**Background**

Households that cook on a terrace, go camping or need a spare cooker want a gas stove that stands on any level table. We need a three-burner tabletop stove with a lid, for bottled butane. It is lit with a match and used outdoors in dry weather.

**Goals**

- One burner gives at least 2.5 kW, one at least 1.5 kW, and one no more than 1.2 kW for small pans. Each turns down to two fifths of its full output or less.
- Two 200 mm pans and one 120 mm pan stand on it together. Each place carries 10 kg without lasting set.
- Turning a knob alone must not open the gas. The push that frees it stays under 30 N. Off and the lowest flame can be found without looking.
- The lid stays with the stove, covers the cooking area and stands open by itself.
- A spill of 0.2 litre stays on top, where it can be wiped up.
- The stove does not slide when a knob is pushed.

**Constraints**

- Volume: 60,000 a year.
- Size with the lid shut, over everything that projects: 650 mm wide, 460 mm deep, 125 mm high.
- Complete mass: 5 kg at most.
- Supply: butane at 28 to 30 mbar through a rubber hose of 8 to 9 mm bore, clamped on at the rear.
- The gas way is tight at 150 mbar. Tugs and twists on the hose must not loosen a gas joint.
- A knob withstands 2 N·m at either end of its turn.
- Parts near the flames withstand 400 °C and household cleaning.
- The maker is a domestic appliance works with press, machine, welding and finishing shops. It has the usual suppliers of castings, forgings, mouldings, extrusions, tube, wire goods, glass, rubber, springs, fasteners and catalogue gas fittings.

# The design

**Three pans on a small table**

The pans settle the plan. A 200 mm pan beside a 120 mm one needs 160 mm between burner centres. I put the outer burners 156 mm from the middle and 47 mm to the rear, and the small one 47 mm to the front. Neighbours are then √(156² + 94²) = 182 mm apart, which leaves 22 mm between those pans. A straight row with the same gap would fit the width allowed, but it would be 52 mm wider. It could not be shallower in return, because the taps and long mixing tubes of the outer burners need the 222 mm in front of them. The extra width costs about 0.13 kg of steel in the lid and tray (2 × 52 × 350 × 0.45 mm³). Mass is the tightest target, so I stagger them. The body becomes 580 × 350 mm.

Each place must carry 100 N. Pans standing on the burners would load hot castings, so a wire grid takes them instead. Two bars pass each burner and kink inwards over it, and their legs stand in the tray. With 50 N on a bar, 160 and 66 mm from its legs, the moment is 50 × 160 × 66 / 226 = 2.3 N·m. In 6 mm wire that is 110 MPa. S235 yields at 235 MPa cold, but bears only some 150 MPa at 400 °C. Wire of 5 mm would see 190 MPa, which is too much once it is hot. The rails that tie the legs lie away from the flames and stay at 5 mm. The legs stand close to the foot of the tray's wall, where the thin floor hardly bends.

**A shell that breathes and catches spills**

A body folded from panels needs seams, and seams are awkward to enamel. At 60,000 a year I can draw body, tray and lid in one piece each from 0.45 mm DC01 and enamel them. Drawing asks for one thickness, generous radii and holes pierced after the draw. The body's lower edge is arched 11 mm above the table on all four sides, so air enters from below whichever side stands against a wall. The edge is turned in 6.5 mm, which gives the rubber feet a face to be glued to.

The tray has a 16 mm deep well. Each burner rises through a hole with a collar 3 mm high, and the floor has no other hole. About 96,000 mm² of floor times 3 mm holds 0.29 litre before anything runs over a collar.

The lid turns on two shoulder screws 9 mm behind the rear wall. A friction hinge would wear and need setting. Instead the lid opens to 100°, where its centre of mass lies about 55 mm behind the pivot, and tails on the hinge leaves rest on the brackets. Its own weight keeps it open in still air. Shut, its panel clears the grid by 2.7 mm. Each bracket also runs down and back to a heel, 75 mm behind the wall and 1.5 mm above the table, which catches the stove when the lid is forced back.

**Off, full and low**

A needle valve is simple, but its low flame is only a point on the way to shut, and turning alone opens it. I choose a tapered brass plug in a forged brass body. At off, a spring holds a cross pin in a notch of the tap's cap. A push of 2.5 mm frees it. The spring, of 0.6 mm wire with seven working coils, gives about 7.5 N at rest and 12 N pushed in. At 3 mm the pin lands on the tap body, so a heavy hand cannot wedge the cone. Full flame comes at 90° and the stop for the low flame at 135°.

For the low flame I could drill bypass holes of 0.28 to 0.42 mm. But the flame would then drop within a few degrees, as the wide main port closes. A groove 0.4 mm wide behind the main port has a ramp that turns the flame down gradually, then a level tail. The tail is 0.35, 0.16 or 0.2 mm deep, for an estimated 0.7, 0.3 and 0.4 kW.

A torque of 2 N·m on the knob puts 2000 / 6.8 = 290 N on the pin where it meets the cap. That calls for a hardened pin, 2.5 mm across.

**From hose to flame**

Separate pipes to three taps would mean many joints. One steel tube, 15.9 mm across with a 1 mm wall, runs behind the front wall and back to the hose. Each tap sits over a hole in it on a rubber gasket, held by a saddle and two screws. At the rear a plate welded round the tube is screwed to the body, so the hose pulls on the wall and not on the gaskets.

Injectors of 0.85, 0.50 and 0.65 mm give 2.9, 1.0 and 1.7 kW. For the largest, gas at 29 mbar leaves at √(2 × 2900 / 2.45) = 49 m/s. Through 0.57 mm² with a flow coefficient of 0.87, at 49.5 MJ/kg, that is 2.9 kW.

The rear burners leave room for mixing tubes 142 mm long, and the small one has a tube of 60 mm. Each draws air through two side windows. The burner heads have 36, 22 and 28 slots, 1.5 mm wide at the floor and wider towards the cap. Their open areas of 317, 109 and 175 mm² carry 9 to 10 W/mm². I estimate that butane flames start to lift near 12. A head cannot enter a smaller cup and drops loosely into a larger one, so a wrong head shows at once.

**Making and buying**

Cups, heads, mixing tubes and tap caps are die cast in A380, with most walls near 2 mm, draft, and close fits machined afterwards. Tap bodies are hot forged, then turned, milled and lapped, which at 180,000 a year keeps a forging die busy. Taper plugs, spindles, injectors and the hose nipple are turned from bar. The burners' crossbar and the hinge pieces are stamped, with holes clear of the bends. Knobs are moulded in glass-filled nylon, feet and gaskets in NBR. The fascia is painted aluminium with the knob positions struck in. The hinge screws are cold headed; the other screws, nuts, dowel pins and knob clips are bought.

**Putting it together**

1. Weld the crossbar and brackets to the body, the leaves to the lid, and the grid. Enamel them.
2. Build the taps and clamp them to the plated gas tube.
3. Glue on the fascia and feet. Bring the gas tube in from below, screw it to the front and rear walls, and test for leaks.
4. Press each mixing tube into its cup, slide it onto its tap and screw the cup to the crossbar, whose slots take up errors.
5. Screw down the tray, push on the knobs, lay in heads, caps and grid, and fit the lid.

**Check against the brief**

- Volume: the tooled processes above suit 60,000 a year.
- Size: met, at 580 × 447 × 110 mm over knobs, heels and lid.
- Mass: not shown yet. I calculate about 4.4 kg bare and 4.8 kg with enamel, against 5 kg. But the enamel is estimated, and sheet 0.04 mm over size adds 2.2 × 0.04 / 0.45 = 0.2 kg, so both must be limited before release. Body, tray and lid are some 2.2 kg of this. In 0.61 mm sheet they would weigh 2.2 × 0.16 / 0.45 = 0.78 kg more, and the stove 5.6 kg. A trial must show that the thin sheet draws, enamels flat and bears the grid's legs, and what the stove then weighs.
- Outputs: met by calculation, at 2.9, 1.7 and 1.0 kW. Turndown to 24 to 30 % is to be tested.
- Pans together: met, with 22 mm between neighbours. A 300 mm pan, though, leaves no room for another on the small burner.
- 10 kg on each place: the bars meet it cold, at 110 MPa, with the pan centred on its burner. Set 30 mm to the side, it can put all 100 N on one bar. That makes 220 MPa, too near yield cold and too much at 400 °C, so thicker or stronger wire must be worked out. The tray's floor under their legs is to be tried. Hot, the grid is to be tested; with the wire red hot under a round-bottomed pot there is no margin. S235 bears some 150 MPa at 400 °C but only about 70 at 600 °C, so bars that glow in a hot test must be of heat-resisting steel.
- Knob: a push is needed, of about 12 N, so met. Off and low are stops, so met. The 2 N·m is to be tested.
- Lid: met in still air. A push of 0.8 × 9.8 × 55 / 180 = 2.4 N at its middle shuts it, and a breeze of about 4 m/s from behind gives that. It needs a catch, which the model lacks. It has no buffer. Forced back at its edge, 430 mm up, the hinges yield at an estimated 20 N. On its rubber feet alone the empty stove would tip first, at 47 × 139 / 430 = 15 N, and a hot pan could go over with it. The heels move the tipping edge 73 mm back, which makes 47 × 212 / 430 = 23 N. The margin is small and rests on estimates, so it is to be tested.
- Spill: met for what lands in the well, 0.29 litre. What boils over onto a burner may run down its head and through the air gap; to be tested. On the medium burner it is likely to, as the head is 64 mm across, the hole 66.5 mm and the cap only 67 mm. That head needs a drip edge wider than the hole.
- Sliding: 12 N against 47 N of weight needs a friction of 0.26. Rubber gives that on a dry table; a wet one is to be tested.
- Hose: the nipple's 10 mm barbs suit 8 to 9 mm bore, so met. Tightness at 150 mbar and the tug and twist on the hose are to be tested.
- Heat and cleaning: enamel and castings are chosen for it; to be tested. Alkaline cleaners attack the heads' bare aluminium, so a heatproof coating has yet to be chosen.

There is no flame failure device, and shutting the lid does not shut the gas. Outdoor stoves lit with a match are sold without either, and the model has no such valves. Both hazards stay open until the buyer says whether warnings are enough. The fascia is to be printed "outdoor use only", and a warning to shut every tap first is to be fired into the lid's enamel.

I accept some weak spots. The mixing tubes have no air shutter. The saddles' ears bend when tightened. The tap cap is centred only by the spindle. The tray must come off to reach an injector.

The trial of the sheet and the hot test of the grid hold up the release, the sheet because the press tools depend on it. So do the choice of the grid's wire, the lid's catch, the medium head's drip edge and the heads' coating. The model that follows has the bars in S235, not in heat-resisting steel, and does not show the print on the fascia or the warning on the lid.

design.py (build123d, millimetres) builds the pieces and their assembly, and ends with product, the parts list, where each made piece names the folder of its shop programs. Its other words: bodies: what moves as one, the first standing still; joins: how the copies of a body hold; joints: a tree, each at 0 in the pose drawn; after: joints that move first; holds_by: the pair that keeps a setting, or hand, or load; lifts_off: kept on by its weight, or free to be pulled out; stops: copies that meet at the end of a range; springs: their two ends; order: each copy with the way it comes from, and how far; show: about six seconds of the product at work; comes_out: pulls right out; carries: the load of its use; yearly: how many are made in a year; spec: the ratings, loads, sizes and flows of such a product; turn: leaves its place by turning. Part 1 of 2:

FILE: design.py
"""Three-burner tabletop LPG stove with a hinged lid."""
from math import atan2, cos, degrees, radians, sin, sqrt, tan

from build123d import *


# Body
WIDTH, DEPTH, CORNER = 580, 350, 32
BODY_H, EDGE_R, SHEET, TRIM = 83, 3, 0.45, 9
FOOT, ARCH_H, ARCH_RUN, ARCH_R, TOE_R = 37, 11, 13, 20, 8  # the same arch at the sides and rear
FLANGE, FLANGE_R = 6.5, 2.5  # the lower edge is turned in all round
WINDOW_INSET, WINDOW_R = 25, 55
SOLE_T, SOLE_INSET, PAD_H, PAD_T, PAD_ARC = 1.5, 1.5, 5, 3, 80  # rubber feet under the corners
KNOB_XS, KNOB_Z = (-142, 0, 142), 43
SPINDLE_HOLE, M4_HOLE = 9, 5.2  # with room for enamel and for lining up
M4_DRILL, M4_THREAD, M4_DRILLED, CORE_D, CORE_L = 3.3, 8.5, 10, (2.9, 2.4), 9.5  # holes in castings are cored small, drilled and tapped
FASCIA_W, FASCIA_H, FASCIA_T, FASCIA_R, FASCIA_Z = 494, 65, 0.46, 0.5, 47.5
TICK_R, TICK_L, TICK_W, TICK_DEPTH = 28, 5, 1.5, 0.2  # struck marks for off, full and simmer

# Tray and lid; insets count from the body's outline
RIM_INSET, RIM_H, RIM_R = 3, 6, 2.5
LAND_INSET, LAND_RUN, TRAY_R = 12, 8, 4
WELL_INSET, WELL_RUN, WELL_DEPTH, WELL_R = 36, 18, 16, 40  # the grid's corner legs nest in the well's corners
COLLAR_W, COLLAR_H, COLLAR_RUN, AIR_GAP = 7, 3, 7, 4  # round each burner
TRAY_SCREWS = [(sx * (WIDTH / 2 - 33), sy * (DEPTH / 2 - 33)) for sx in (-1, 1) for sy in (-1, 1)]
ENAMEL_ROOM = 0.12  # under the edges of tray and lid
FLOOR_Z, LID_Z = BODY_H + SHEET - WELL_DEPTH, BODY_H + RIM_H + ENAMEL_ROOM
LID_INSET, LID_H, LID_R = 5, 20, 4
HEM_W, HEM_H, HEM_R = 2.6, 3.5, 1.2  # open hem inside the lid's skirt
GUTTER_INSET, GUTTER_RUN, GUTTER_DEPTH, PANEL_INSET, PANEL_RUN = 10, 4, 2.8, 15.5, 10.5
BEAD_POINTS = [(67, -129), (85, -29), (148, 77), (254, 139)]
BEAD_W, BEAD_H, BEAD_TAPER, BEAD_R = 8, 1.2, 56, 1.5

# Two hinges behind the rear wall; each leaf runs on as a rib under the lid's panel. Lengths and heights count from the pivot
HINGE_X, PIVOT_BACK, PIVOT_Z, LID_OPEN = 244, 9, 82, 100
PIVOT_Y = DEPTH / 2 + PIVOT_BACK
HINGE_T, HINGE_BEND, HINGE_PLAY, EYE_R, PIVOT_HOLE, EAR_HOLE = 1.52, 0.8, 1, 6.5, 6.8, 4.6
LEAF_SPAN, LEAF_FLANGE, LEAF_LOW, LEAF_HIGH, TAIL_L, TAIL_W = (-115, -59), 14, 10, 21.5, 15, 7
LEAF_TOP, LEAF_SLOT = LID_Z + LID_H - SHEET - PIVOT_Z, 3
BRACKET_SPAN, BRACKET_FLANGE = (-47, -3), 16
HEEL_BACK, HEEL_L, HEEL_H, HEEL_GAP = 66, 12, 8.5, 1.5  # the brackets' heels, just above the table, keep the stove from tipping when the lid is forced back
JOURNAL_D, JOURNAL_L, PIVOT_HEAD, PIVOT_SLOT = 6, HINGE_T + 2 * HINGE_PLAY, (10, 2.6), (1.2, 1.2)
PIVOT_THREAD, PIVOT_PITCH, PIVOT_SHANK, PIVOT_RUNOUT = 4, 0.7, 8, 1.1

# Knob
KNOB_D, KNOB_FACE_D, KNOB_RING_D, KNOB_H, KNOB_LIP, KNOB_WALL = 43, 36, 32, 6.5, 1.5, 2
GRIP_W, GRIP_H, GRIP_R, GRIP_DRAFT, KNOB_GAP = 10.5, 17, 2.5, 3, 4.5
GRIP_CREST, GRIP_ARCH_R, GRIP_END_R, GRIP_RISE, GRIP_BLEND = 6, 20, 8, 43, 1.5
KNOB_BOSS_D, KNOB_BORE, CLIP_T, CLIP_GRIP, BORE_DRAFT = 10, 14, 0.5, 0.03, 0.6  # hub and its spring clip

# Tap, along z toward the knob, with z = 0 on the tap body's front face
FULL, SIMMER, PUSH = 90, 135, 3
BARREL_D, TAP_L, NOSE_D, NOSE_L, FORGE_STOCK, FORGE_DRAFT = 19, 45, 17, 6, 1, 5
SEAT_D, SEAT_L, TAPER, MOUTH_Z, OUTLET_D = 14, 27, 1 / 6, -6, 5.2
PORT_Z, INLET_D, PAD_DROP, PAD_W, SADDLE_SCREW = -19, 2.5, 17, 11.5, 15
EAR_X, EAR_W, EAR_L, M3_THREAD, M3_DRILL = 14, 8, 11, 7.1, 7.9
TROUGH_W, STUB_D, STUB_L, STUB_HOLE = 9.4, 4.6, 2, 4.8  # the stub enters the manifold's hole, and the trough keys the oblong gasket
GASKET_L, GASKET_W, GASKET_SEAT, GASKET_SQUEEZE = 11, 9, 1.6, 0.4
CONE_FROM, CONE_TO, GREASE, NECK_D, NECK_TOP = -26, -8, 0.02, 10, 6.5  # cone and seat are lapped; the film of grease between them is drawn thick
GAS_BORE, GAS_BORE_L, FULL_PORT = 5, 9.5, 2.5
# A groove trails the port: its ramp turns the flame down, and its level tail meters 0.7, 0.3 and 0.4 kW at simmer in place of bypass holes of 0.42, 0.28 and 0.32
GROOVE_W, GROOVE_R, RAMP_DEPTH, RAMP_AT, GROOVE_END = 0.4, 4, 1, 4, 40
SIMMER_DEPTHS = {"Large": 0.35, "Small": 0.16, "Medium": 0.2}
POCKET_D, POCKET_FLOOR, SLOT_W, SLOT_FLOOR = 6.1, -11, 2.7, -0.8
SPINDLE_D, SPINDLE_FLAT, SPINDLE_FOOT, SPINDLE_CHAMFER = 5.95, 4.6, 1, 0.3  # standard 6 mm gas tap spindle with a 4.6 flat
PIN_D, PIN_L, PIN_REACH, PIN_GRIP = 2.5, 12, 7.8, 0.02
PIN_Z = PUSH + PIN_D / 2  # pushed in, the pin lands on the tap body, so that the hand cannot wedge the cone
SPRING_D, SPRING_WIRE, SPRING_FREE, SPRING_L = 5.5, 0.6, 17.5, SPINDLE_FOOT - POCKET_FLOOR
CAP_H, DRUM_D, DRUM_H, CAP_EAR_T, BRIDGE_W, WALL_SCREW = 13, 21.5, 9.3, 2.5, 10, 13
CHAMBER_D, CHAMBER_H, TRACK_R, TRACK_H, NOTCH_W, GUIDE_D, CAST_DRAFT = 11.6, 7.5, 8.6, 3, 3.1, 6, 3
TAP_Y = -DEPTH / 2 + SHEET + CAP_H
KNOB_BASE = CAP_H + SHEET + FASCIA_T + KNOB_GAP
FLAT_FROM = KNOB_BASE - 1
JET_THREAD, JET_PITCH, JET_SHANK, JET_TAPPED = 6, 0.75, 9, 10.5  # standard M6 x 0.75 injector thread
JET_HEX, JET_HEAD, JET_TIP_D, JET_BORE, JET_LAND, JET_RELIEF = 7.938, 6, 5, 3, 1, (5, 2)

# Manifold and inlet
PIPE_D, PIPE_WALL, PIPE_BEND, PIPE_DROP = 15.875, 1, 40, 21
PIPE_Y, PIPE_Z = TAP_Y - PORT_Z, KNOB_Z - PIPE_DROP
PIPE_START, INLET_X, INLET_Y = KNOB_XS[0] - 35, 210, DEPTH / 2 + 10
PLUG_D, PLUG_L, PLUG_HEAD_D, PLUG_HEAD_H = 13.6, 4, 15.5, 2.5
PLATE_L, PLATE_W, PLATE_T, PLATE_R, PLATE_BORE, PLATE_SCREW, INLET_NOTCH = 58, 24, 1.9, 5, 16.1, 22, 18
NIPPLE_COLLAR, NIPPLE_BORE = 4, 6
BARB_D, BARB_ROOT, BARB_PITCH, BARB_COUNT, BARB_NECK = 10, 8.6, 6, 3, 6  # for LPG hose of 8 to 9 mm bore
SADDLE_T, SADDLE_W, SADDLE_L, SADDLE_INSIDE, SADDLE_R, SADDLE_GAP, M3_HOLE = 1.21, 11, 37.5, 16, 7.2, 0.5, 3.4
SADDLE_H = PIPE_D / 2 + SADDLE_T + PIPE_DROP - PAD_DROP - SADDLE_GAP

# Burners from left to right: injector bore, head diameter, ports, port height; 2.9, 1.0 and 1.7 kW at two thirds primary air
BURNERS = {"Large": (0.85, 82, 36, 5), "Small": (0.5, 52, 22, 3), "Medium": (0.65, 64, 28, 3.7)}
CUP_BORES = {"Large": 66, "Small": 38, "Medium": 54}  # a head cannot enter a smaller cup, and falls into a larger one
SPREAD, STAGGER = 14, 47  # the outer burners stand outboard of their taps and to the rear, the small one to the front: 182 apart
PLACES = {size: (x + side * SPREAD, STAGGER if side else -STAGGER) for size, x, side in zip(BURNERS, KNOB_XS, (-1, 0, 1))}
MIXER_Y, MIXER_WALL, MIXER_MOUTH = TAP_Y + TAP_L - NOSE_L, 1.8, [(17.6, 0), (15.9, 26)]  # diameter and station
LONG_MIXER, SHORT_MIXER = [*MIXER_MOUTH, (13, 34), (17.4, 142)], [*MIXER_MOUTH, (9.5, 33), (15, 60)]  # then throat and exit
MIXERS = {"Large": LONG_MIXER, "Small": SHORT_MIXER, "Medium": LONG_MIXER}
AIR_Z, AIR_L, AIR_W, SPIGOT_D, SPIGOT_L, SPIGOT_GRIP, COLLAR_L = 17, 18, 11, 21, 10, 0.06, 6
CUP_WALL, CUP_UP, CUP_DOWN, CUP_FLOOR, CUP_DRAFT, SOCKET_D, SOCKET_END = 2.25, 25, 14.5, 2, 1.5, 26, -6
TAB_XS = (KNOB_XS[0] - 23, 0, KNOB_XS[2] + 23)
TAB_W, TAB_T, TAB_RIB, TAB_RIB_H, TAB_BOSS_D, TAB_BOSS_H = 12, 2, 3, 7, 9, 14
HEAD_SPIGOT, HEAD_FLARE, HEAD_H, HEAD_CHAMFER, CROWN_W, PORT_W = 5, 9, 20, 1.5, 4.5, 1.5  # a port is so wide at its floor, and widens upward by the draft
HEAD_GATE, CUP_GATE = (8, 1.5), (7, 2.5)
BURNER_CAP_T, BURNER_CAP_RIM, BURNER_CAP_PLAY = 1.21, 4, 0.3  # the ports open below the cap's upright rim
BEAM_W, BEAM_H, BEAM_T, BEAM_TAB, BEAM_SETBACK = 20, 8, 0.76, 15, 7
BEAM_L, BEAM_TAB_W, BEAM_SLOT, BEAM_PILOTS = WIDTH - 2 * SHEET - 0.2, 16, 2, (-230, 230)

# Pan grid: each pair of bars makes a cross of four diagonal arms over its burner
WIRE_D, RAIL_D, WIRE_BEND, GRID_TOP = 6, 5, 8, 106
BAR_RUN, BAR_KINK, BAR_OFFSETS = 56, 38, (68, 60, 68)
BAR_HALF, BAR_Z = STAGGER + BAR_RUN / 2 + BAR_KINK, GRID_TOP - WIRE_D / 2
RAIL_L, RAIL_Z = 2 * (PLACES["Medium"][0] + BAR_OFFSETS[2] + RAIL_D), 82

BASE = (Align.CENTER, Align.CENTER, Align.MIN)


def slope(angle):
    return tan(radians(angle))


def polar(r, angle):
    return r * cos(radians(angle)), r * sin(radians(angle))


def outline(inset, radius=None):
    """Length, width and corner radius of the body's outline, set in."""
    return WIDTH - 2 * inset, DEPTH - 2 * inset, radius or CORNER - inset


def profile(points):
    """A polygon; a third number rounds that corner."""
    with BuildSketch() as face:
        Polygon(*[p[:2] for p in points], align=None)
        for x, y, radius in (p for p in points if any(p[2:])):
            fillet(face.vertices().sort_by_distance((x, y, 0))[0], radius)
    return face.sketch


def turned(points):
    """The solid of a profile of (radius, z) about z."""
    with BuildPart() as solid:
        with BuildSketch(Plane.XZ):
            add(profile(points))
        revolve(axis=Axis.Z)
    return solid.part


def drill(at, along, d, depth):
    """The room of a blind hole with a 118 degree point."""
    return Plane(at, z_dir=along) * turned([(0, 0), (d / 2, 0), (d / 2, depth), (0, depth + d / 2 / slope(59))])


def channel(width, height, t, radius, length):
    """A bent U along x, its back on z = 0."""
    with BuildPart() as strip:
        with BuildSketch(Plane.YZ):
            RectangleRounded(width, 4 * height, radius + t, align=(Align.CENTER, Align.MIN))
            with Locations((0, t)):
                RectangleRounded(width - 2 * t, 4 * height, radius, align=(Align.CENTER, Align.MIN), mode=Mode.SUBTRACT)
            Rectangle(width, 2 * height, mode=Mode.INTERSECT)
        extrude(amount=length / 2, both=True)
    return strip.part


def body_shell():
    """The body as drawn, before it is trimmed."""
    with BuildPart() as shell:
        with BuildSketch(Plane.XY.offset(-TRIM)):
            RectangleRounded(*outline(0))
        extrude(amount=BODY_H + TRIM)
        fillet(shell.edges().group_by(Axis.Z)[-1], EDGE_R)
        offset(amount=-SHEET, openings=shell.faces().sort_by(Axis.Z)[0])
    return shell.part


def arches(lift):
    """All that lies under the body's lower edge, raised by lift."""
    with BuildPart() as under:
        for plane, length in ((Plane.XZ, WIDTH), (Plane.YZ, DEPTH)):
            toe, across = length / 2 - FOOT, Axis((0, 0, 0), plane.z_dir)
            half = [(length, -3 * TRIM), (length, SOLE_T), (toe, SOLE_T), (toe - ARCH_RUN, ARCH_H)]
            with BuildPart() as arch:
                with BuildSketch(plane):
                    Polygon(*half, *[(-x, z) for x, z in half[::-1]], align=None)
                    offset(amount=lift, kind=Kind.INTERSECTION)
                extrude(amount=WIDTH, both=True)
                fillet(arch.edges().filter_by(across).group_by(Axis.Z)[1].sort_by_distance((0, 0, 0))[:2], TOE_R - lift)
                fillet(arch.edges().filter_by(across).group_by(Axis.Z)[-1], ARCH_R + lift)
    return under.part


def body_form(wall):
    """The body as a solid, or with a wall the room inside it."""
    with BuildPart() as form:
        with BuildSketch():
            RectangleRounded(*outline(wall))
        extrude(amount=BODY_H - wall)
        fillet(form.edges().group_by(Axis.Z)[-1], EDGE_R - wall)
        add(arches(wall), mode=Mode.SUBTRACT)
        sides = [f for f in form.faces() if f.bounding_box().size.Z > BODY_H / 2]
        fillet([e for f in sides for e in f.edges() if e.center().Z < 2 * ARCH_H], FLANGE_R - wall)
    return form.part


def tap_holes():
    """Diameter, x and height of the holes behind the knobs."""
    holes = [(SPINDLE_HOLE, 0), (M4_HOLE, WALL_SCREW), (M4_HOLE, -WALL_SCREW)]
    return [(d, x, KNOB_Z + up) for x in KNOB_XS for d, up in holes]


def pierced(shell):
    """With the top's window, the holes for the taps, and the inlet's notch and screw holes."""
    with BuildPart() as body:
        add(shell)
        with BuildSketch(Plane.XY.offset(BODY_H)):
            RectangleRounded(*outline(WINDOW_INSET, WINDOW_R))
            with Locations(TRAY_SCREWS):
                Circle(M4_HOLE / 2)
        extrude(amount=-SHEET, mode=Mode.SUBTRACT)
        with BuildSketch(Plane.XZ):
            for d, x, z in tap_holes():
                with Locations((x, z)):
                    Circle(d / 2)
        extrude(amount=DEPTH, mode=Mode.SUBTRACT)
        with BuildSketch(Plane.XZ):
            SlotCenterPoint((INLET_X, 0), (INLET_X, PIPE_Z), INLET_NOTCH)
            with Locations([(INLET_X + side * PLATE_SCREW, PIPE_Z) for side in (-1, 1)]):
                Circle(M4_HOLE / 2)
        extrude(amount=-DEPTH, mode=Mode.SUBTRACT)
    return body.part


def make_body():
    with BuildPart() as body:
        add(body_form(0))
        add(body_form(SHEET), mode=Mode.SUBTRACT)
        with BuildSketch():
            RectangleRounded(*outline(FLANGE))
        extrude(amount=2 * ARCH_H, mode=Mode.SUBTRACT)
    return pierced(body.part)


def make_foot():
    """About the centre of a corner: the sole is glued under the flange, and the pad stands inside its edge."""
    edge, out = CORNER - FLANGE, CORNER - SOLE_INSET
    with BuildPart() as foot:
        with BuildSketch(Plane.XZ.rotated((0, 0, -PAD_ARC / 2))):
            add(profile([(edge - PAD_T, 0), (out, 0), (out, SOLE_T), (edge, SOLE_T), (edge, PAD_H), (edge - PAD_T + 0.5, PAD_H, 1)]))
        revolve(axis=Axis.Z, revolution_arc=PAD_ARC)
    return foot.part


def burner_holes():
    """Diameter and place of the tray's hole round each cup."""
    return [(CUP_BORES[size] + 2 * (CUP_WALL + AIR_GAP), *PLACES[size]) for size in BURNERS]


def tray_shell():
    """The tray as drawn, before its skirt is trimmed; z = 0 lies on the body."""
    floor = SHEET - WELL_DEPTH
    with BuildPart() as shell:
        with BuildSketch(Plane.XY.offset(RIM_H)):
            RectangleRounded(*outline(RIM_INSET))
        extrude(amount=-RIM_H - WELL_DEPTH - TRIM / 2)
        fillet(shell.edges().group_by(Axis.Z)[-1], RIM_R)
        sharp = shell.part
        for inset, radius, run, top, bottom in ((LAND_INSET, None, LAND_RUN, RIM_H, SHEET), (WELL_INSET, WELL_R, WELL_RUN, SHEET, floor)):
            with BuildSketch(Plane.XY.offset(top)):
                RectangleRounded(*outline(inset, radius))
            extrude(amount=bottom - top, taper=degrees(atan2(run, top - bottom)), mode=Mode.SUBTRACT)
        for d, x, y in burner_holes():
            with Locations((x, y, floor)):
                Cone(d / 2 + COLLAR_W + COLLAR_RUN, d / 2 + COLLAR_W, COLLAR_H, align=BASE)
        fillet([e for e in new_edges(sharp, combined=shell.part) if e.bounding_box().size.Z < 0.01], TRAY_R)
        offset(amount=-SHEET, openings=shell.faces().sort_by(Axis.Z)[0])
    return shell.part


def tray_holes():
    """Diameter and place of the holes for the burners and the screws; the well's floor has none."""
    return [(*hole, COLLAR_H - WELL_DEPTH) for hole in burner_holes()] + [(M4_HOLE, x, y, 0) for x, y in TRAY_SCREWS]


def make_tray():
    with BuildPart() as tray:
        add(tray_shell())
        with BuildSketch(Plane.XY.offset(ENAMEL_ROOM)):
            RectangleRounded(*outline(0))
            RectangleRounded(*outline(LAND_INSET), mode=Mode.SUBTRACT)
        extrude(amount=-BODY_H, mode=Mode.SUBTRACT)
        with BuildSketch():
            for d, x, y, _ in tray_holes():
                with Locations((x, y)):
                    Circle(d / 2)
        extrude(amount=BODY_H, both=True, mode=Mode.SUBTRACT)
    return tray.part


def lid_shell():
    """The lid as drawn, before its skirt is trimmed and hemmed at z = 0: a raised border, a bevelled panel and two curved beads."""
    with BuildPart() as shell:
        with BuildSketch(Plane.XY.offset(-TRIM)):
            RectangleRounded(*outline(LID_INSET))
        extrude(amount=LID_H + TRIM)
        fillet(shell.edges().group_by(Axis.Z)[-1], LID_R)
        plain = shell.part
        with BuildSketch(Plane.XY.offset(LID_H)):
            RectangleRounded(*outline(GUTTER_INSET))
        extrude(amount=-GUTTER_DEPTH, taper=degrees(atan2(GUTTER_RUN, GUTTER_DEPTH)), mode=Mode.SUBTRACT)
        with BuildSketch(Plane.XY.offset(LID_H - GUTTER_DEPTH)):
            RectangleRounded(*outline(PANEL_INSET))
        extrude(amount=GUTTER_DEPTH, taper=degrees(atan2(PANEL_RUN, GUTTER_DEPTH)))
        for side in (-1, 1):
            a, b, c, d = [(side * x, y) for x, y in BEAD_POINTS]
            with BuildSketch(Plane.XY.offset(LID_H)):
                with BuildLine(mode=Mode.PRIVATE) as path:
                    front = ThreePointArc(a, b, c)
                    TangentArc(c, d, tangent=front % 1)
                SlotArc(path.wire(), BEAD_W)
            extrude(amount=BEAD_H, dir=(0, 0, 1), taper=BEAD_TAPER)
        fillet([e for e in new_edges(plain, combined=shell.part) if e.bounding_box().size.Z < 0.01], BEAD_R)
        offset(amount=-SHEET, openings=shell.faces().sort_by(Axis.Z)[0])
    return shell.part


def hem(wall):
    """The lid's hem as a solid ring, or with a wall the room inside it."""
    with BuildPart() as ring:
        with BuildSketch(Plane.XY.offset(wall)):
            RectangleRounded(*outline(LID_INSET + wall))
            RectangleRounded(*outline(LID_INSET + HEM_W - wall), mode=Mode.SUBTRACT)
        extrude(amount=HEM_H - wall)
        fillet(ring.edges().group_by(Axis.Z)[0], HEM_R - wall)
    return ring.part


def leaf_slots():
    """The rooms in the lid's rear skirt that the hinge leaves pass through."""
    with BuildPart() as slots:
        with BuildSketch(Plane.XZ.offset(LID_INSET + 2 * HEM_W - DEPTH / 2)), Locations((-HINGE_X, 0), (HINGE_X, 0)):
            RectangleRounded(LEAF_SLOT, 2 * (PIVOT_Z + LEAF_HIGH + 1 - LID_Z), 1)
        extrude(amount=-3 * HEM_W)
    return slots.part


def make_lid():
    with BuildPart() as lid:
        add(lid_shell())
        split(bisect_by=Plane.XY.offset(HEM_H))
        add(hem(0) - hem(SHEET))
        add(leaf_slots(), mode=Mode.SUBTRACT)
    return lid.part


def ticks():
    """Place and direction of the marks for off, full and simmer, from the fascia's middle."""
    return [(x + polar(TICK_R, 90 + turn)[0], KNOB_Z - FASCIA_Z + polar(TICK_R, 90 + turn)[1], 90 + turn) for x in KNOB_XS for turn in (0, FULL, SIMMER)]


def make_fascia():
    with BuildPart() as fascia:
        with BuildSketch():
            RectangleRounded(FASCIA_W, FASCIA_H, FASCIA_R)
            for d, x, z in tap_holes():
                with Locations((x, z - FASCIA_Z)):
                    Circle(d / 2, mode=Mode.SUBTRACT)
        extrude(amount=FASCIA_T)
        with BuildSketch(Plane.XY.offset(FASCIA_T)):
            for x, y, angle in ticks():
                with Locations((x, y)):
                    Rectangle(TICK_L, TICK_W, rotation=angle)
        extrude(amount=-TICK_DEPTH, mode=Mode.SUBTRACT)
    return fascia.part

def grip(wall):
    """The knob's arched bar, or with a wall the room inside it."""
    r, w, top = KNOB_D / 2, GRIP_W / 2 - wall, GRIP_H - wall
    with BuildPart() as bar:
        with BuildSketch(Plane.YZ) as side:
            crest = GRIP_CREST - wall * slope(GRIP_RISE / 2)
            Polygon((wall - r, 0), (crest + top / slope(GRIP_RISE), 0), (crest, top), (wall - r + top * slope(GRIP_DRAFT), top), align=None)
            fillet(side.vertices().group_by(Axis.Y)[-1].sort_by(Axis.X)[0], GRIP_END_R - wall)
            fillet(side.vertices().group_by(Axis.Y)[-1].sort_by(Axis.X)[-1], GRIP_ARCH_R - wall)
        extrude(amount=w, both=True)
        with BuildSketch(Plane.XZ):
            Trapezoid(2 * w, GRIP_H, 90 - GRIP_DRAFT, align=(Align.CENTER, Align.MIN))
        extrude(amount=KNOB_D, both=True, mode=Mode.INTERSECT)
        flanks = bar.faces().sort_by(SortBy.AREA)[-2:]
        fillet([e for f in flanks for e in f.edges() if e.center().Z > 1], max(GRIP_R - wall, 0.5))
        split(bisect_by=Plane.XZ.offset(0.2 - KNOB_FACE_D / 2))
    return bar.part


def spindle_section(grow):
    """The spindle's D, grown all round."""
    with BuildSketch() as section:
        Circle(SPINDLE_D / 2 + grow)
        split(bisect_by=Plane.XZ.offset(SPINDLE_D / 2 - SPINDLE_FLAT - grow))
    return section.sketch

def make_knob():
    r, face, ring, wall = KNOB_D / 2, KNOB_FACE_D / 2, KNOB_RING_D / 2, KNOB_WALL
    with BuildPart() as hollow:
        add(turned([(0, 0), (r - wall + 0.3, 0), (face - 0.8, KNOB_H - wall, 1), (0, KNOB_H - wall)]))
        add(grip(wall))
        Cone(KNOB_BOSS_D / 2, KNOB_BOSS_D / 2 + GRIP_H * slope(1), GRIP_H, align=BASE, mode=Mode.SUBTRACT)
    with BuildPart() as knob:
        disc, bar = turned([(0, 0), (r, 0), (r - 0.1, KNOB_LIP, 1), (face, KNOB_H, 1), (0, KNOB_H)]), grip(0)
        add([disc, bar])
        fillet([e for e in new_edges(disc, bar, combined=knob.part) if e.center().Z > 0.1], GRIP_BLEND)
        with BuildPart(mode=Mode.SUBTRACT):  # the fine ring in the face, each side of the grip
            add(turned([(ring - 0.4, KNOB_H), (ring, KNOB_H - 0.4), (ring + 0.4, KNOB_H)]))
            Box(GRIP_W + 2 * GRIP_BLEND, KNOB_D, KNOB_D, mode=Mode.SUBTRACT)
        add(hollow.part, mode=Mode.SUBTRACT)
        with BuildSketch():
            add(spindle_section(CLIP_T - CLIP_GRIP))
        extrude(amount=KNOB_BORE, taper=BORE_DRAFT, mode=Mode.SUBTRACT)
    return knob.part


def leaf_blank():
    """Outline (rearward, up, radius), hole and flange; when the lid is open, the tail lies flat on the bracket's flange."""
    (front, rear), root, stop = LEAF_SPAN, LEAF_TOP - HINGE_BEND - HINGE_T, HINGE_T - PIVOT_BACK
    heel, tip, back = [Vector(*p).rotate(Axis.Z, LID_OPEN) for p in ((stop, EYE_R + HINGE_T), (stop, -TAIL_L), (stop + TAIL_W, -TAIL_L))]
    return [(front, root, 0), (front, LEAF_LOW, 4), (-EYE_R, LEAF_LOW, 3), (heel.X, heel.Y, 6), (tip.X, tip.Y, 3), (back.X, back.Y, 3),
            (0, LEAF_HIGH, 15), (rear, LEAF_HIGH, 0.8), (rear, root, 0)], PIVOT_HOLE, LEAF_FLANGE


def bracket_blank():
    """Outline (up, forward, radius), hole and flange."""
    (low, high), root = BRACKET_SPAN, PIVOT_BACK - HINGE_BEND - HINGE_T
    relief, sole = root - HINGE_T, HEEL_GAP - PIVOT_Z
    heel = [(sole, HEEL_L - HEEL_BACK, 3), (sole, -HEEL_BACK, 3), (sole + HEEL_H, -HEEL_BACK, 3), (low + 17, -1.6, 6)]
    return [(low, root, 0), (low, 2, 2), *heel, (-EYE_R, -EYE_R, 15), (EYE_R, -EYE_R, 6), (EYE_R, relief, 4), (high, relief, 0.8), (high, root, 0)], EAR_HOLE, BRACKET_FLANGE


def hinge_plate(points, hole, flange):
    """A plate about z = 0 with the pivot at the origin; a flange is bent toward +z between the outline's ends."""
    (start, root, _), end, r = points[0], points[-1][0], HINGE_BEND + HINGE_T / 2
    with BuildPart() as plate:
        with BuildSketch():
            add(profile(points))
            Circle(hole / 2, mode=Mode.SUBTRACT)
        extrude(amount=HINGE_T / 2, both=True)
        with BuildSketch(Plane.YZ.offset(start)):
            with BuildLine():
                bend = RadiusArc((root, 0), (root + r, r), -r)
                Line(bend @ 1, (root + r, flange))
            trace(line_width=HINGE_T)
        extrude(amount=end - start, dir=(1, 0, 0))
    return plate.part


def make_right_hinge_leaf():
    return hinge_plate(*leaf_blank())


def make_left_hinge_leaf():
    return mirror(make_right_hinge_leaf(), Plane.XY)


def make_right_bracket():
    return hinge_plate(*bracket_blank())


def make_left_bracket():
    return mirror(make_right_bracket(), Plane.XY)


def hinge_screw_profile(thread_d):
    """z = 0 bears on the bracket; the leaf turns and floats on the shoulder."""
    (head_d, head_h), blank = PIVOT_HEAD, PIVOT_THREAD - 0.65 * PIVOT_PITCH
    top = JOURNAL_L + head_h
    thread = [(thread_d / 2, -PIVOT_SHANK), (thread_d / 2, -PIVOT_RUNOUT), (blank / 2, -PIVOT_RUNOUT)] if thread_d else [(blank / 2, -PIVOT_SHANK)]
    return [(0, -PIVOT_SHANK), *thread, (blank / 2, 0), (JOURNAL_D / 2, 0), (JOURNAL_D / 2, JOURNAL_L), (head_d / 2, JOURNAL_L), (head_d / 2, top - 0.5), (head_d / 2 - 0.5, top), (0, top)]


def make_hinge_screw():
    with BuildPart() as screw:
        add(turned(hinge_screw_profile(PIVOT_THREAD)))
        with BuildSketch(screw.faces().sort_by(Axis.Z)[-1]):
            Rectangle(2 * PIVOT_HEAD[0], PIVOT_SLOT[0])
        extrude(amount=-PIVOT_SLOT[1], mode=Mode.SUBTRACT)
    return screw.part


def make_beam():
    with BuildPart() as beam:
        add(channel(BEAM_W, BEAM_H, BEAM_T, BEAM_T, BEAM_L - 2 * BEAM_SETBACK))
        with Locations(Location((0, 0, BEAM_T), (180, 0, 90))):
            add(channel(BEAM_L, BEAM_TAB, BEAM_T, BEAM_T, BEAM_TAB_W))
        with BuildSketch():
            with Locations([(x, 0) for x in TAB_XS]):  # each burner is slid up to its tap, then screwed tight
                SlotCenterToCenter(BEAM_SLOT, M4_HOLE, rotation=90)
            with Locations([(x, 0) for x in BEAM_PILOTS]):
                Circle(M4_HOLE / 2)
        extrude(amount=BEAM_T, mode=Mode.SUBTRACT)
    return beam.part


def seat_r(z):
    return (SEAT_D + z * TAPER) / 2


def tap_forging():
    r, front, rear, end = BARREL_D / 2, FORGE_STOCK, -TAP_L - FORGE_STOCK, BARREL_D / 2 * slope(FORGE_DRAFT)
    rib_from, drop = NOSE_L - TAP_L + 0.3, PAD_DROP + FORGE_STOCK
    with BuildPart() as forging:
        add(turned([(0, rear - end), (r, rear), (r, front), (0, front + end)]))
        fillet(forging.edges().filter_by(GeomType.CIRCLE), 1)
        with BuildSketch(Plane.XZ), Locations((0, front - EAR_L / 2)):
            RectangleRounded(2 * EAR_X + EAR_W + 1, EAR_L + 1, 2)
        extrude(amount=EAR_W / 2, both=True, taper=FORGE_DRAFT)
        with BuildSketch(Plane.XZ), Locations((0, (front + 1.2 + rib_from) / 2)):
            RectangleRounded(PAD_W + 2 * drop * slope(3), front + 1.2 - rib_from, 3)
        extrude(amount=drop, taper=3)
    return forging.part


def make_tap_body():
    crown, apex = PIPE_D / 2 - PIPE_DROP, PIPE_D / sqrt(2) - PIPE_DROP
    with BuildPart() as tap:
        add(tap_forging())
        with Locations((0, -PAD_DROP, 0)):
            Box(3 * EAR_X, 2 * PAD_DROP, TAP_L, align=(Align.CENTER, Align.MIN, Align.MAX), mode=Mode.INTERSECT)
        add(turned([(NOSE_D / 2 - 1, -TAP_L), (PAD_DROP, -TAP_L), (PAD_DROP, NOSE_L - TAP_L), (NOSE_D / 2, NOSE_L - TAP_L), (NOSE_D / 2, 1 - TAP_L)]), mode=Mode.SUBTRACT)
        add(turned([(0, 0), (seat_r(MOUTH_Z), 0), (seat_r(MOUTH_Z), MOUTH_Z), (seat_r(-SEAT_L), -SEAT_L), (OUTLET_D / 2, -SEAT_L), (OUTLET_D / 2, JET_TAPPED - TAP_L),
                    (JET_THREAD / 2, JET_TAPPED - TAP_L), (JET_THREAD / 2, -TAP_L), (0, -TAP_L)]), mode=Mode.SUBTRACT)
        # the manifold lies in a vee, with the gasket's trough above it
        flank = [(-PAD_DROP, apex + PAD_DROP), (apex - TROUGH_W / 2, TROUGH_W / 2), (crown + GASKET_SEAT, TROUGH_W / 2)]
        with BuildSketch(Plane.YZ), Locations((0, PORT_Z)):
            Polygon(*[(y, -z) for y, z in flank], *flank[::-1], align=None)
        extrude(amount=PAD_W, both=True, mode=Mode.SUBTRACT)
        with Locations(Plane((0, crown - STUB_L, PORT_Z), z_dir=(0, 1, 0))):
            Cylinder(STUB_D / 2, STUB_L + GASKET_SEAT, align=BASE)
            Cylinder(INLET_D / 2, STUB_L - crown, align=BASE, mode=Mode.SUBTRACT)
        for side in (-1, 1):
            for at, along in (((0, -PAD_DROP, PORT_Z + side * SADDLE_SCREW), (0, 1, 0)), ((side * EAR_X, 0, 0), (0, 0, -1))):
                add([drill(at, along, 2.5, M3_DRILL), Plane(at, z_dir=along) * Solid.make_cylinder(1.5, M3_THREAD)], mode=Mode.SUBTRACT)
    return tap.part


def groove_path(size):
    """Radius and angle of the groove's deepest point, then the radius of its tail and where that ends; the inlet lies at 270 degrees."""
    r, port = seat_r(PORT_Z) - GREASE, 270 - FULL
    return r - RAMP_DEPTH, port - RAMP_AT, r - SIMMER_DEPTHS[size], port - GROOVE_END


def taper_plug(size):
    (deep, start, tail, end), way = groove_path(size), Vector(*polar(1, 270 - FULL))
    with BuildPart() as plug:
        add(turned([(0, CONE_FROM), (seat_r(CONE_FROM) - GREASE, CONE_FROM), (seat_r(CONE_TO) - GREASE, CONE_TO), (NECK_D / 2, CONE_TO), (NECK_D / 2, NECK_TOP),
                    (POCKET_D / 2, NECK_TOP), (POCKET_D / 2, POCKET_FLOOR), (0, POCKET_FLOOR)]))
        add(drill((0, 0, CONE_FROM), (0, 0, 1), GAS_BORE, GAS_BORE_L), mode=Mode.SUBTRACT)
        add(drill(Vector(0, 0, PORT_Z) + way * SEAT_D / 2, -way, FULL_PORT, SEAT_D / 2 - 1), mode=Mode.SUBTRACT)
        with BuildSketch(Plane.XY.offset(PORT_Z)):
            with BuildLine(mode=Mode.PRIVATE):
                path = CenterArc((0, 0), tail + GROOVE_R, end, start - end)
            SlotArc(path, 2 * GROOVE_R)
            with Locations(polar(deep + GROOVE_R, start)):
                Circle(GROOVE_R)
        extrude(amount=GROOVE_W / 2, both=True, mode=Mode.SUBTRACT)
        with Locations((0, 0, SLOT_FLOOR)):
            Box(SLOT_W, SEAT_D, NECK_TOP - SLOT_FLOOR, align=BASE, mode=Mode.SUBTRACT)
    return plug.part


def make_large_taper_plug():
    return taper_plug("Large")


def make_small_taper_plug():
    return taper_plug("Small")


def make_medium_taper_plug():
    return taper_plug("Medium")


def make_spindle():
    top = KNOB_BASE + KNOB_BORE
    with BuildPart() as spindle:
        with Locations((0, 0, SPINDLE_FOOT)):
            Cylinder(SPINDLE_D / 2, top - SPINDLE_FOOT, align=BASE)
        chamfer(spindle.edges().filter_by(GeomType.CIRCLE), SPINDLE_CHAMFER)
        with Locations((0, SPINDLE_FLAT - SPINDLE_D / 2, FLAT_FROM)):
            Box(SPINDLE_D, SPINDLE_D, top, align=(Align.CENTER, Align.MIN, Align.MIN), mode=Mode.SUBTRACT)
        with Locations((0, 0, PIN_Z)):
            Cylinder((PIN_D - PIN_GRIP) / 2, PIN_L, rotation=(90, 0, 0), mode=Mode.SUBTRACT)
    return spindle.part


def make_tap_spring():
    with BuildPart() as spring:
        Cylinder(SPRING_D / 2, SPRING_L, align=BASE)
        Hole(SPRING_D / 2 - SPRING_WIRE)
    return spring.part


def cored(at):
    """The tapered lead that is cast for a screw, down from at."""
    return Pos(at) * turned([(0, 0), (CORE_D[0] / 2, 0), (CORE_D[1] / 2, -CORE_L), (0, -CORE_L)])


def tapped(at):
    """The room of a blind M4 thread, down from at."""
    return drill(at, (0, 0, -1), M4_DRILL, M4_DRILLED) + Plane(at, z_dir=(0, 0, -1)) * Solid.make_cylinder(2, M4_THREAD)


def tap_cap_casting():
    with BuildPart() as cap:
        with BuildSketch():
            SlotCenterToCenter(2 * WALL_SCREW, BRIDGE_W, rotation=90)
        bridge = extrude(amount=CAP_H, taper=CAST_DRAFT / 2)
        drum = Cone(DRUM_D / 2, DRUM_D / 2 - DRUM_H * slope(CAST_DRAFT), DRUM_H, align=BASE)
        fillet([e for e in new_edges(bridge, drum, combined=cap.part) if e.center().Z > 0.1], 1)
        with BuildSketch():
            SlotCenterToCenter(2 * EAR_X, EAR_W)
        extrude(amount=CAP_EAR_T, taper=CAST_DRAFT)
        add(turned([(0, 0), (CHAMBER_D / 2, 0), (CHAMBER_D / 2 - CHAMBER_H * slope(CAST_DRAFT), CHAMBER_H, 0.6), (0, CHAMBER_H)]), mode=Mode.SUBTRACT)
        # the pin's track, whose end is the stop at simmer
        with BuildSketch():
            Polygon((0, 0), *[polar(2 * TRACK_R, 90 + SIMMER * k / 2) for k in range(3)], align=None)
            Rectangle(2 * TRACK_R, PIN_D + 2 * TRACK_H * slope(CAST_DRAFT), rotation=90 + SIMMER, align=(Align.MIN, Align.CENTER))
            Circle(TRACK_R, mode=Mode.INTERSECT)
        extrude(amount=TRACK_H, taper=CAST_DRAFT, mode=Mode.SUBTRACT)
        # the notch that stops and locks it at off
        with BuildSketch():
            Rectangle(NOTCH_W, TRACK_R - 0.2, align=(Align.CENTER, Align.MIN))
        extrude(amount=PIN_Z + PIN_D / 2, taper=2, mode=Mode.SUBTRACT)
        add([cored((0, side * WALL_SCREW, CAP_H)) for side in (-1, 1)], mode=Mode.SUBTRACT)
        with Locations((-EAR_X, 0), (EAR_X, 0)):
            Cone(M3_HOLE / 2 + 0.15, M3_HOLE / 2, CAP_EAR_T, align=BASE, mode=Mode.SUBTRACT)
        Cone(GUIDE_D / 2 + 0.1, GUIDE_D / 2 - 0.6, CAP_H, align=BASE, mode=Mode.SUBTRACT)
    return cap.part


def make_tap_cap():
    with BuildPart() as cap:
        add(tap_cap_casting())
        Hole(GUIDE_D / 2)
        add([tapped((0, side * WALL_SCREW, CAP_H)) for side in (-1, 1)], mode=Mode.SUBTRACT)
    return cap.part


def injector(bore):
    """z = 0 bears on the tap's nose; the jet leaves toward +z."""
    r, (relief_d, relief_l), corner = JET_THREAD / 2, JET_RELIEF, JET_HEX / 2 / cos(radians(30))
    with BuildPart() as jet:
        add(turned([(0, -JET_SHANK), (r - 0.6, -JET_SHANK), (r, 0.6 - JET_SHANK), (r, -relief_l), (relief_d / 2, -relief_l), (relief_d / 2, 0),
                    (corner + 0.5, 0), (corner + 0.5, JET_HEAD - corner - 0.5 + JET_TIP_D / 2), (JET_TIP_D / 2, JET_HEAD), (0, JET_HEAD)]))
        with BuildSketch():
            RegularPolygon(JET_HEX / 2, 6, major_radius=False)
        extrude(amount=JET_SHANK, both=True, mode=Mode.INTERSECT)
        add(drill((0, 0, -JET_SHANK), (0, 0, 1), JET_BORE, JET_SHANK + JET_HEAD - JET_LAND - JET_BORE / 2 / slope(59)), mode=Mode.SUBTRACT)
        Hole(bore / 2)
    return jet.part


def make_large_injector():
    return injector(BURNERS["Large"][0])


def make_small_injector():
    return injector(BURNERS["Small"][0])


def make_medium_injector():
    return injector(BURNERS["Medium"][0])


def pipe_points():
    return [(PIPE_START, 0, 0), (INLET_X, 0, 0), (INLET_X, INLET_Y - PIPE_Y, 0)]


def make_manifold():
    with BuildPart() as pipe:
        with BuildLine():
            FilletPolyline(*pipe_points(), radius=PIPE_BEND)
        with BuildSketch(Plane.YZ.offset(PIPE_START)):
            Circle(PIPE_D / 2)
            Circle(PIPE_D / 2 - PIPE_WALL, mode=Mode.SUBTRACT)
        sweep()
        with Locations([(x, 0, PIPE_D / 2) for x in KNOB_XS]):
            Hole(STUB_HOLE / 2, depth=PIPE_D / 2)
    return pipe.part


def end_plug_profile():
    r, head = PLUG_D / 2, PLUG_HEAD_D / 2
    return [(0, -PLUG_L), (r - 0.5, -PLUG_L), (r, 0.5 - PLUG_L), (r, 0), (head, 0), (head, PLUG_HEAD_H - 0.5), (head - 0.5, PLUG_HEAD_H), (0, PLUG_HEAD_H)]


def make_end_plug():
    return turned(end_plug_profile())


def make_inlet_plate():
    """Welded round the manifold and screwed to the rear wall, it takes the pull and twist of the hose."""
    with BuildPart() as plate:
        with BuildSketch():
            RectangleRounded(PLATE_L, PLATE_W, PLATE_R)
            Circle(PLATE_BORE / 2, mode=Mode.SUBTRACT)
            with Locations((-PLATE_SCREW, 0), (PLATE_SCREW, 0)):
                Circle(M4_HOLE / 2, mode=Mode.SUBTRACT)
        extrude(amount=PLATE_T)
    return plate.part


def barb_profile():
    """Radius and z of the hose end, from the collar to the tip."""
    root, crest = BARB_ROOT / 2, BARB_D / 2
    teeth = [NIPPLE_COLLAR + BARB_NECK + k * BARB_PITCH for k in range(BARB_COUNT)]
    return [(root, NIPPLE_COLLAR), *[p for z in teeth for p in ((root, z - 1), (crest, z), (crest, z + 0.5))], (root - 0.3, teeth[-1] + BARB_PITCH)]


def make_hose_nipple():
    """z = 0 is welded to the manifold's end; the spigot enters it."""
    barb, bore = barb_profile(), NIPPLE_BORE / 2
    return turned([(bore, -PLUG_L), (PLUG_D / 2, -PLUG_L), (PLUG_D / 2, 0), (PIPE_D / 2, 0), (PIPE_D / 2, NIPPLE_COLLAR), *barb, (bore, barb[-1][1])])


def make_saddle():
    with BuildPart() as saddle:
        with BuildSketch(Plane.YZ):
            with BuildLine() as middle:
                side, low, high = (SADDLE_INSIDE + SADDLE_T) / 2, SADDLE_T / 2, SADDLE_H - SADDLE_T / 2
                Polyline((-SADDLE_L / 2, high), (-side, high), (-side, low), (side, low), (side, high), (SADDLE_L / 2, high))
                corners = middle.vertices().sort_by(Axis.X)[1:-1].group_by(Axis.Y)
                fillet(corners[0], SADDLE_R + SADDLE_T / 2)
                fillet(middle.vertices().group_by(Axis.Y)[-1].sort_by(Axis.X)[1:-1], 1.5 * SADDLE_T)
            trace(line_width=SADDLE_T)
        extrude(amount=SADDLE_W / 2, both=True)
        with Locations((0, -SADDLE_SCREW), (0, SADDLE_SCREW)):
            Hole(M3_HOLE / 2)
    return saddle.part


def make_gasket():
    """As moulded, its flat back on z = 0; the saddle squeezes it."""
    with BuildPart() as gasket:
        with BuildSketch():
            RectangleRounded(GASKET_L, GASKET_W, 3)
            Circle(STUB_D / 2, mode=Mode.SUBTRACT)
        extrude(amount=-GASKET_W / 2)
        with Locations((0, 0, -GASKET_SEAT - GASKET_SQUEEZE - PIPE_D / 2)):
            Cylinder(PIPE_D / 2, 2 * GASKET_L, rotation=(0, 90, 0), mode=Mode.SUBTRACT)
    return gasket.part


def mixer_casting(stations, spigot_d):
    bore, length = [(d / 2, z) for d, z in stations], stations[-1][1]
    collar = length - SPIGOT_L
    with BuildPart() as mixer:
        add(turned([*bore, (spigot_d / 2 - 0.5, length), (spigot_d / 2, length - 1), (spigot_d / 2, collar), (SOCKET_D / 2 - 1, collar), (SOCKET_D / 2 - 1, collar - COLLAR_L),
                    (bore[3][0] + MIXER_WALL - 0.3, collar - COLLAR_L - 2), *[(r + MIXER_WALL, z) for r, z in bore[2::-1]]]))
        for side in (-1, 1):
            with BuildSketch(Plane.YZ.offset(side * 5)), Locations((0, AIR_Z)):
                RectangleRounded(AIR_W, AIR_L, 3)
            extrude(amount=side * 8, taper=-CAST_DRAFT, mode=Mode.SUBTRACT)
    return mixer.part

def make_mixing_tube():
    return mixer_casting(LONG_MIXER, SPIGOT_D + SPIGOT_GRIP)


def make_small_mixing_tube():
    return mixer_casting(SHORT_MIXER, SPIGOT_D + SPIGOT_GRIP)


def bowl(size):
    r, floor = CUP_BORES[size] / 2, CUP_FLOOR - CUP_DOWN
    return turned([(0, floor), (r - (CUP_UP - floor) * slope(CUP_DRAFT), floor, 1.5), (r, CUP_UP), (0, CUP_UP)])


def cup_places(size):
    """The socket's mouth and the top of the screw boss, from the cup's axis at the height of the mixing tube."""
    n, (x, y) = list(BURNERS).index(size), PLACES[size]
    return Vector(KNOB_XS[n] - x, MIXER_Y + MIXERS[size][-1][1] - SPIGOT_L - y, 0), Vector(TAB_XS[n] - x, -y, TAB_BOSS_H)

def cup_casting(size, socket_d, socket_draft):
    r, lean, (mouth, boss) = CUP_BORES[size] / 2 + CUP_WALL, slope(CUP_DRAFT), cup_places(size)
    socket = Plane(mouth, z_dir=(0, 1, 0))
    with BuildPart() as cup:
        add(turned([(0, -CUP_DOWN), (r - CUP_DOWN * lean, -CUP_DOWN, 3), (r, 0), (r - CUP_UP * lean, CUP_UP), (0, CUP_UP)]))
        with BuildSketch(socket):
            Circle(SOCKET_D / 2)
        extrude(amount=-mouth.Y)
        flange = [(TAB_W / 2 - TAB_T * slope(CAST_DRAFT), TAB_T), (TAB_W / 2, 0)]
        rib = [*flange, (TAB_RIB / 2, 0, 1), (TAB_RIB / 2 - TAB_RIB_H * slope(CAST_DRAFT), -TAB_RIB_H)]
        with BuildSketch(Plane.XZ), Locations((boss.X, 0)):
            add(profile([*rib, *[(-x, *rest) for x, *rest in rib[::-1]]]))
        extrude(amount=boss.Y, dir=(0, 1, 0))
        with Locations((boss.X, boss.Y)):
            add(turned([(0, TAB_BOSS_H), (TAB_BOSS_D / 2, TAB_BOSS_H), (TAB_BOSS_D / 2 + TAB_BOSS_H * lean, TAB_T, 0.8), *rib, (0, -TAB_RIB_H)]))
        with Locations((r - 1, 0, 0)):  # gate pad
            Box(2, *CUP_GATE, align=BASE)
        add([cored(boss), bowl(size)], mode=Mode.SUBTRACT)
        with BuildSketch(socket):
            Circle(socket_d / 2)
        extrude(amount=SOCKET_END - mouth.Y, taper=socket_draft, mode=Mode.SUBTRACT)
    return cup.part


def burner_cup(size):
    return cup_casting(size, SPIGOT_D, 0) - tapped(cup_places(size)[1])


def make_large_burner_cup():
    return burner_cup("Large")


def make_small_burner_cup():
    return burner_cup("Small")


def make_medium_burner_cup():
    return burner_cup("Medium")


def burner_head(size):
    """z = 0 rests on the cup's rim."""
    _, d, ports, port_h = BURNERS[size]
    r, spigot, slot_h = d / 2, CUP_BORES[size] / 2 - 0.5, BURNER_CAP_RIM + port_h
    with BuildPart() as head:
        add(turned([(spigot - 2, -HEAD_SPIGOT), (spigot - 0.3, -HEAD_SPIGOT), (spigot, 0, 0.5), (spigot + 2, 0), (spigot + 2.2, 2, 2), (r, HEAD_FLARE), (r - 0.3, HEAD_H - HEAD_CHAMFER),
                    (r - 0.3 - HEAD_CHAMFER, HEAD_H), (r - CROWN_W + 0.5, HEAD_H), (r - CROWN_W, HEAD_FLARE + 0.8, 2), (spigot - 1.5, 3, 2)]))
        with Locations((r - 1, 0, HEAD_FLARE)):  # gate pad
            Box(2, *HEAD_GATE, align=BASE)
        with BuildPart(mode=Mode.PRIVATE) as port:
            with BuildSketch(Plane.YZ.offset(r - 2 * CROWN_W)), Locations((0, HEAD_H - slot_h)):
                Trapezoid(PORT_W + 2 * slot_h * slope(CAST_DRAFT), slot_h, 90 + CAST_DRAFT, align=(Align.CENTER, Align.MIN))
            extrude(amount=3 * CROWN_W)
        with PolarLocations(0, ports):
            add(port.part, mode=Mode.SUBTRACT)
    return head.part


def make_large_head():
    return burner_head("Large")


def make_small_head():
    return burner_head("Small")


def make_medium_head():
    return burner_head("Medium")


def burner_cap(d, rim=BURNER_CAP_RIM):
    """z = 0 rests on the head; the rim stands round its crown."""
    t, r = BURNER_CAP_T, d / 2 + BURNER_CAP_PLAY
    return turned([(0, 0), (r, 0, 2 * t), (r, -rim), (r + t, -rim), (r + t, t, 3 * t), (0, t)])


def make_large_cap():
    return burner_cap(BURNERS["Large"][1])


def make_small_cap():
    return burner_cap(BURNERS["Small"][1])


def make_medium_cap():
    return burner_cap(BURNERS["Medium"][1])


def bar_points(side):
    """A bridge along y on the left (-1) or right (1) of a rear burner, kinked in over it; turned half round, it serves the front one."""
    kink, leg = -side * BAR_KINK, FLOOR_Z - BAR_Z
    return [(0, -BAR_HALF, leg), (0, -BAR_HALF, 0), (0, 2 * STAGGER - BAR_HALF, 0), (kink, STAGGER - BAR_RUN / 2, 0), (kink, STAGGER + BAR_RUN / 2, 0), (0, BAR_HALF, 0), (0, BAR_HALF, leg)]


def grid_bar(side):
    points = bar_points(side)
    with BuildPart() as wire:
        with BuildLine() as path:
            FilletPolyline(*points, radius=WIRE_BEND)
        with BuildSketch(Plane(points[0])):
            Circle(WIRE_D / 2)
        sweep(path=path.wire())
    return wire.part


def make_left_grid_bar():
    return grid_bar(-1)


def make_right_grid_bar():
    return grid_bar(1)


def make_grid_rail():
    """It ties the bars' legs, low down and clear of the flames."""
    with BuildPart() as rail:
        Cylinder(RAIL_D / 2, RAIL_L, rotation=(0, 90, 0))
    return rail.part


def pan_screw(d, length):
    head_d, head_h = {3: (5.6, 2.4), 4: (8, 3.1)}[d]
    with BuildPart() as screw:
        add(turned([(0, -length), (d / 2 - 0.35, -length), (d / 2, 0.35 - length), (d / 2, 0), (head_d / 2, 0), (head_d / 2, head_h), (0, head_h)]))
        fillet(screw.edges().group_by(Axis.Z)[-1], head_h / 2)
        with BuildSketch(Plane.XY.offset(head_h)), PolarLocations(0, 2, angular_range=180):
            Rectangle(d, d / 5)
        extrude(amount=-head_h / 2, mode=Mode.SUBTRACT)
    return screw.part


def m4_nut(collar=0):
    """Plain, or with the collar of a nylon insert."""
    with BuildPart() as nut:
        with BuildSketch():
            RegularPolygon(3.5, 6, major_radius=False)
        extrude(amount=3.2)
        Cylinder(3.3, 3.2 + collar, align=BASE)
        Hole(2)
    return nut.part


def make_lug_pin():
    with BuildPart() as pin:
        Cylinder(PIN_D / 2, PIN_L, align=BASE)
        chamfer(pin.edges().filter_by(GeomType.CIRCLE), 0.2)
    return pin.part


def make_knob_clip():
    with BuildPart() as clip:
        with BuildSketch():
            add(spindle_section(CLIP_T))
        extrude(amount=KNOB_BORE, taper=BORE_DRAFT)
        extrude(spindle_section(-CLIP_GRIP), KNOB_BORE, mode=Mode.SUBTRACT)
    return clip.part


if __name__ == "__main__":
    sides = (-1, 1)
    taps = [Location((x, TAP_Y, KNOB_Z), (90, 0, 0)) for x in KNOB_XS]
    jets = [tap * Location((0, 0, -TAP_L), (180, 0, 0)) for tap in taps]
    mixers = [Location((x, MIXER_Y, KNOB_Z), (-90, 0, 0)) for x in KNOB_XS]
    cups = [Location((x, y, KNOB_Z)) for x, y in PLACES.values()]
    heads = [cup * Pos(0, 0, CUP_UP) for cup in cups]
    caps = [head * Pos(0, 0, HEAD_H) for head in heads]
    corners = [Location((sx * (WIDTH / 2 - CORNER), sy * (DEPTH / 2 - CORNER), 0), degrees(atan2(sy, sx))) for sx in sides for sy in sides]
    bars = [[Location((x, 0, BAR_Z), 180 * (y < 0)) * Pos(side * half, 0) for (x, y), half in zip(PLACES.values(), BAR_OFFSETS)] for side in sides]
    ear_x, saddle_z = HINGE_X - HINGE_T - HINGE_PLAY, PIPE_Z - PIPE_D / 2 - SADDLE_T
    leaves = [Location(Plane((side * HINGE_X, PIVOT_Y, PIVOT_Z), (0, 1, 0), (1, 0, 0))) for side in sides]
    ears = [Location(Plane((side * ear_x, PIVOT_Y, PIVOT_Z), (0, 0, 1), (1, 0, 0))) for side in sides]
    pivots = [Location((side * (ear_x + HINGE_T / 2), PIVOT_Y, PIVOT_Z), (0, side * 90, 0)) for side in sides]
    plate = Location((INLET_X, DEPTH / 2, PIPE_Z), (-90, 0, 0))
    tap_body, spindle, spring, tap_cap, knob = make_tap_body(), make_spindle(), make_tap_spring(), make_tap_cap(), make_knob()
    saddle, gasket, mixer, left_bar, right_bar, rail = make_saddle(), make_gasket(), make_mixing_tube(), make_left_grid_bar(), make_right_grid_bar(), make_grid_rail()
    foot, hinge_screw, pin, clip = make_foot(), make_hinge_screw(), make_lug_pin(), make_knob_clip()
    m3x6, m3x8, m4x6, m4x8, nut, lock_nut = pan_screw(3, 6), pan_screw(3, 8), pan_screw(4, 6), pan_screw(4, 8), m4_nut(), m4_nut(1.8)
    assembly = Compound(children=[
        Location() * make_body(),  # Body-1
        Location((0, 0, BODY_H)) * make_tray(),  # Tray-1
        Location((0, 0, LID_Z)) * make_lid(),  # Lid-1
        Location((0, -DEPTH / 2, FASCIA_Z), (90, 0, 0)) * make_fascia(),  # Fascia-1
        Location((0, 0, KNOB_Z + TAB_BOSS_H)) * make_beam(),  # Beam-1
        *[corner * foot for corner in corners],  # Foot
        ears[0] * make_left_bracket(),  # Left bracket-1
        ears[1] * make_right_bracket(),  # Right bracket-1
        leaves[0] * make_left_hinge_leaf(),  # Left hinge leaf-1
        leaves[1] * make_right_hinge_leaf(),  # Right hinge leaf-1
        *[pivot * hinge_screw for pivot in pivots],  # Hinge screw
        *[pivot * Location((0, 0, -HINGE_T), (180, 0, 0)) * lock_nut for pivot in pivots],  # Hinge nut
        Location((0, PIPE_Y, PIPE_Z)) * make_manifold(),  # Manifold-1
        Location((PIPE_START, PIPE_Y, PIPE_Z), (0, -90, 0)) * make_end_plug(),  # End plug-1
        Location((INLET_X, INLET_Y, PIPE_Z), (-90, 0, 0)) * make_hose_nipple(),  # Hose nipple-1
        plate * make_inlet_plate(),  # Inlet plate-1
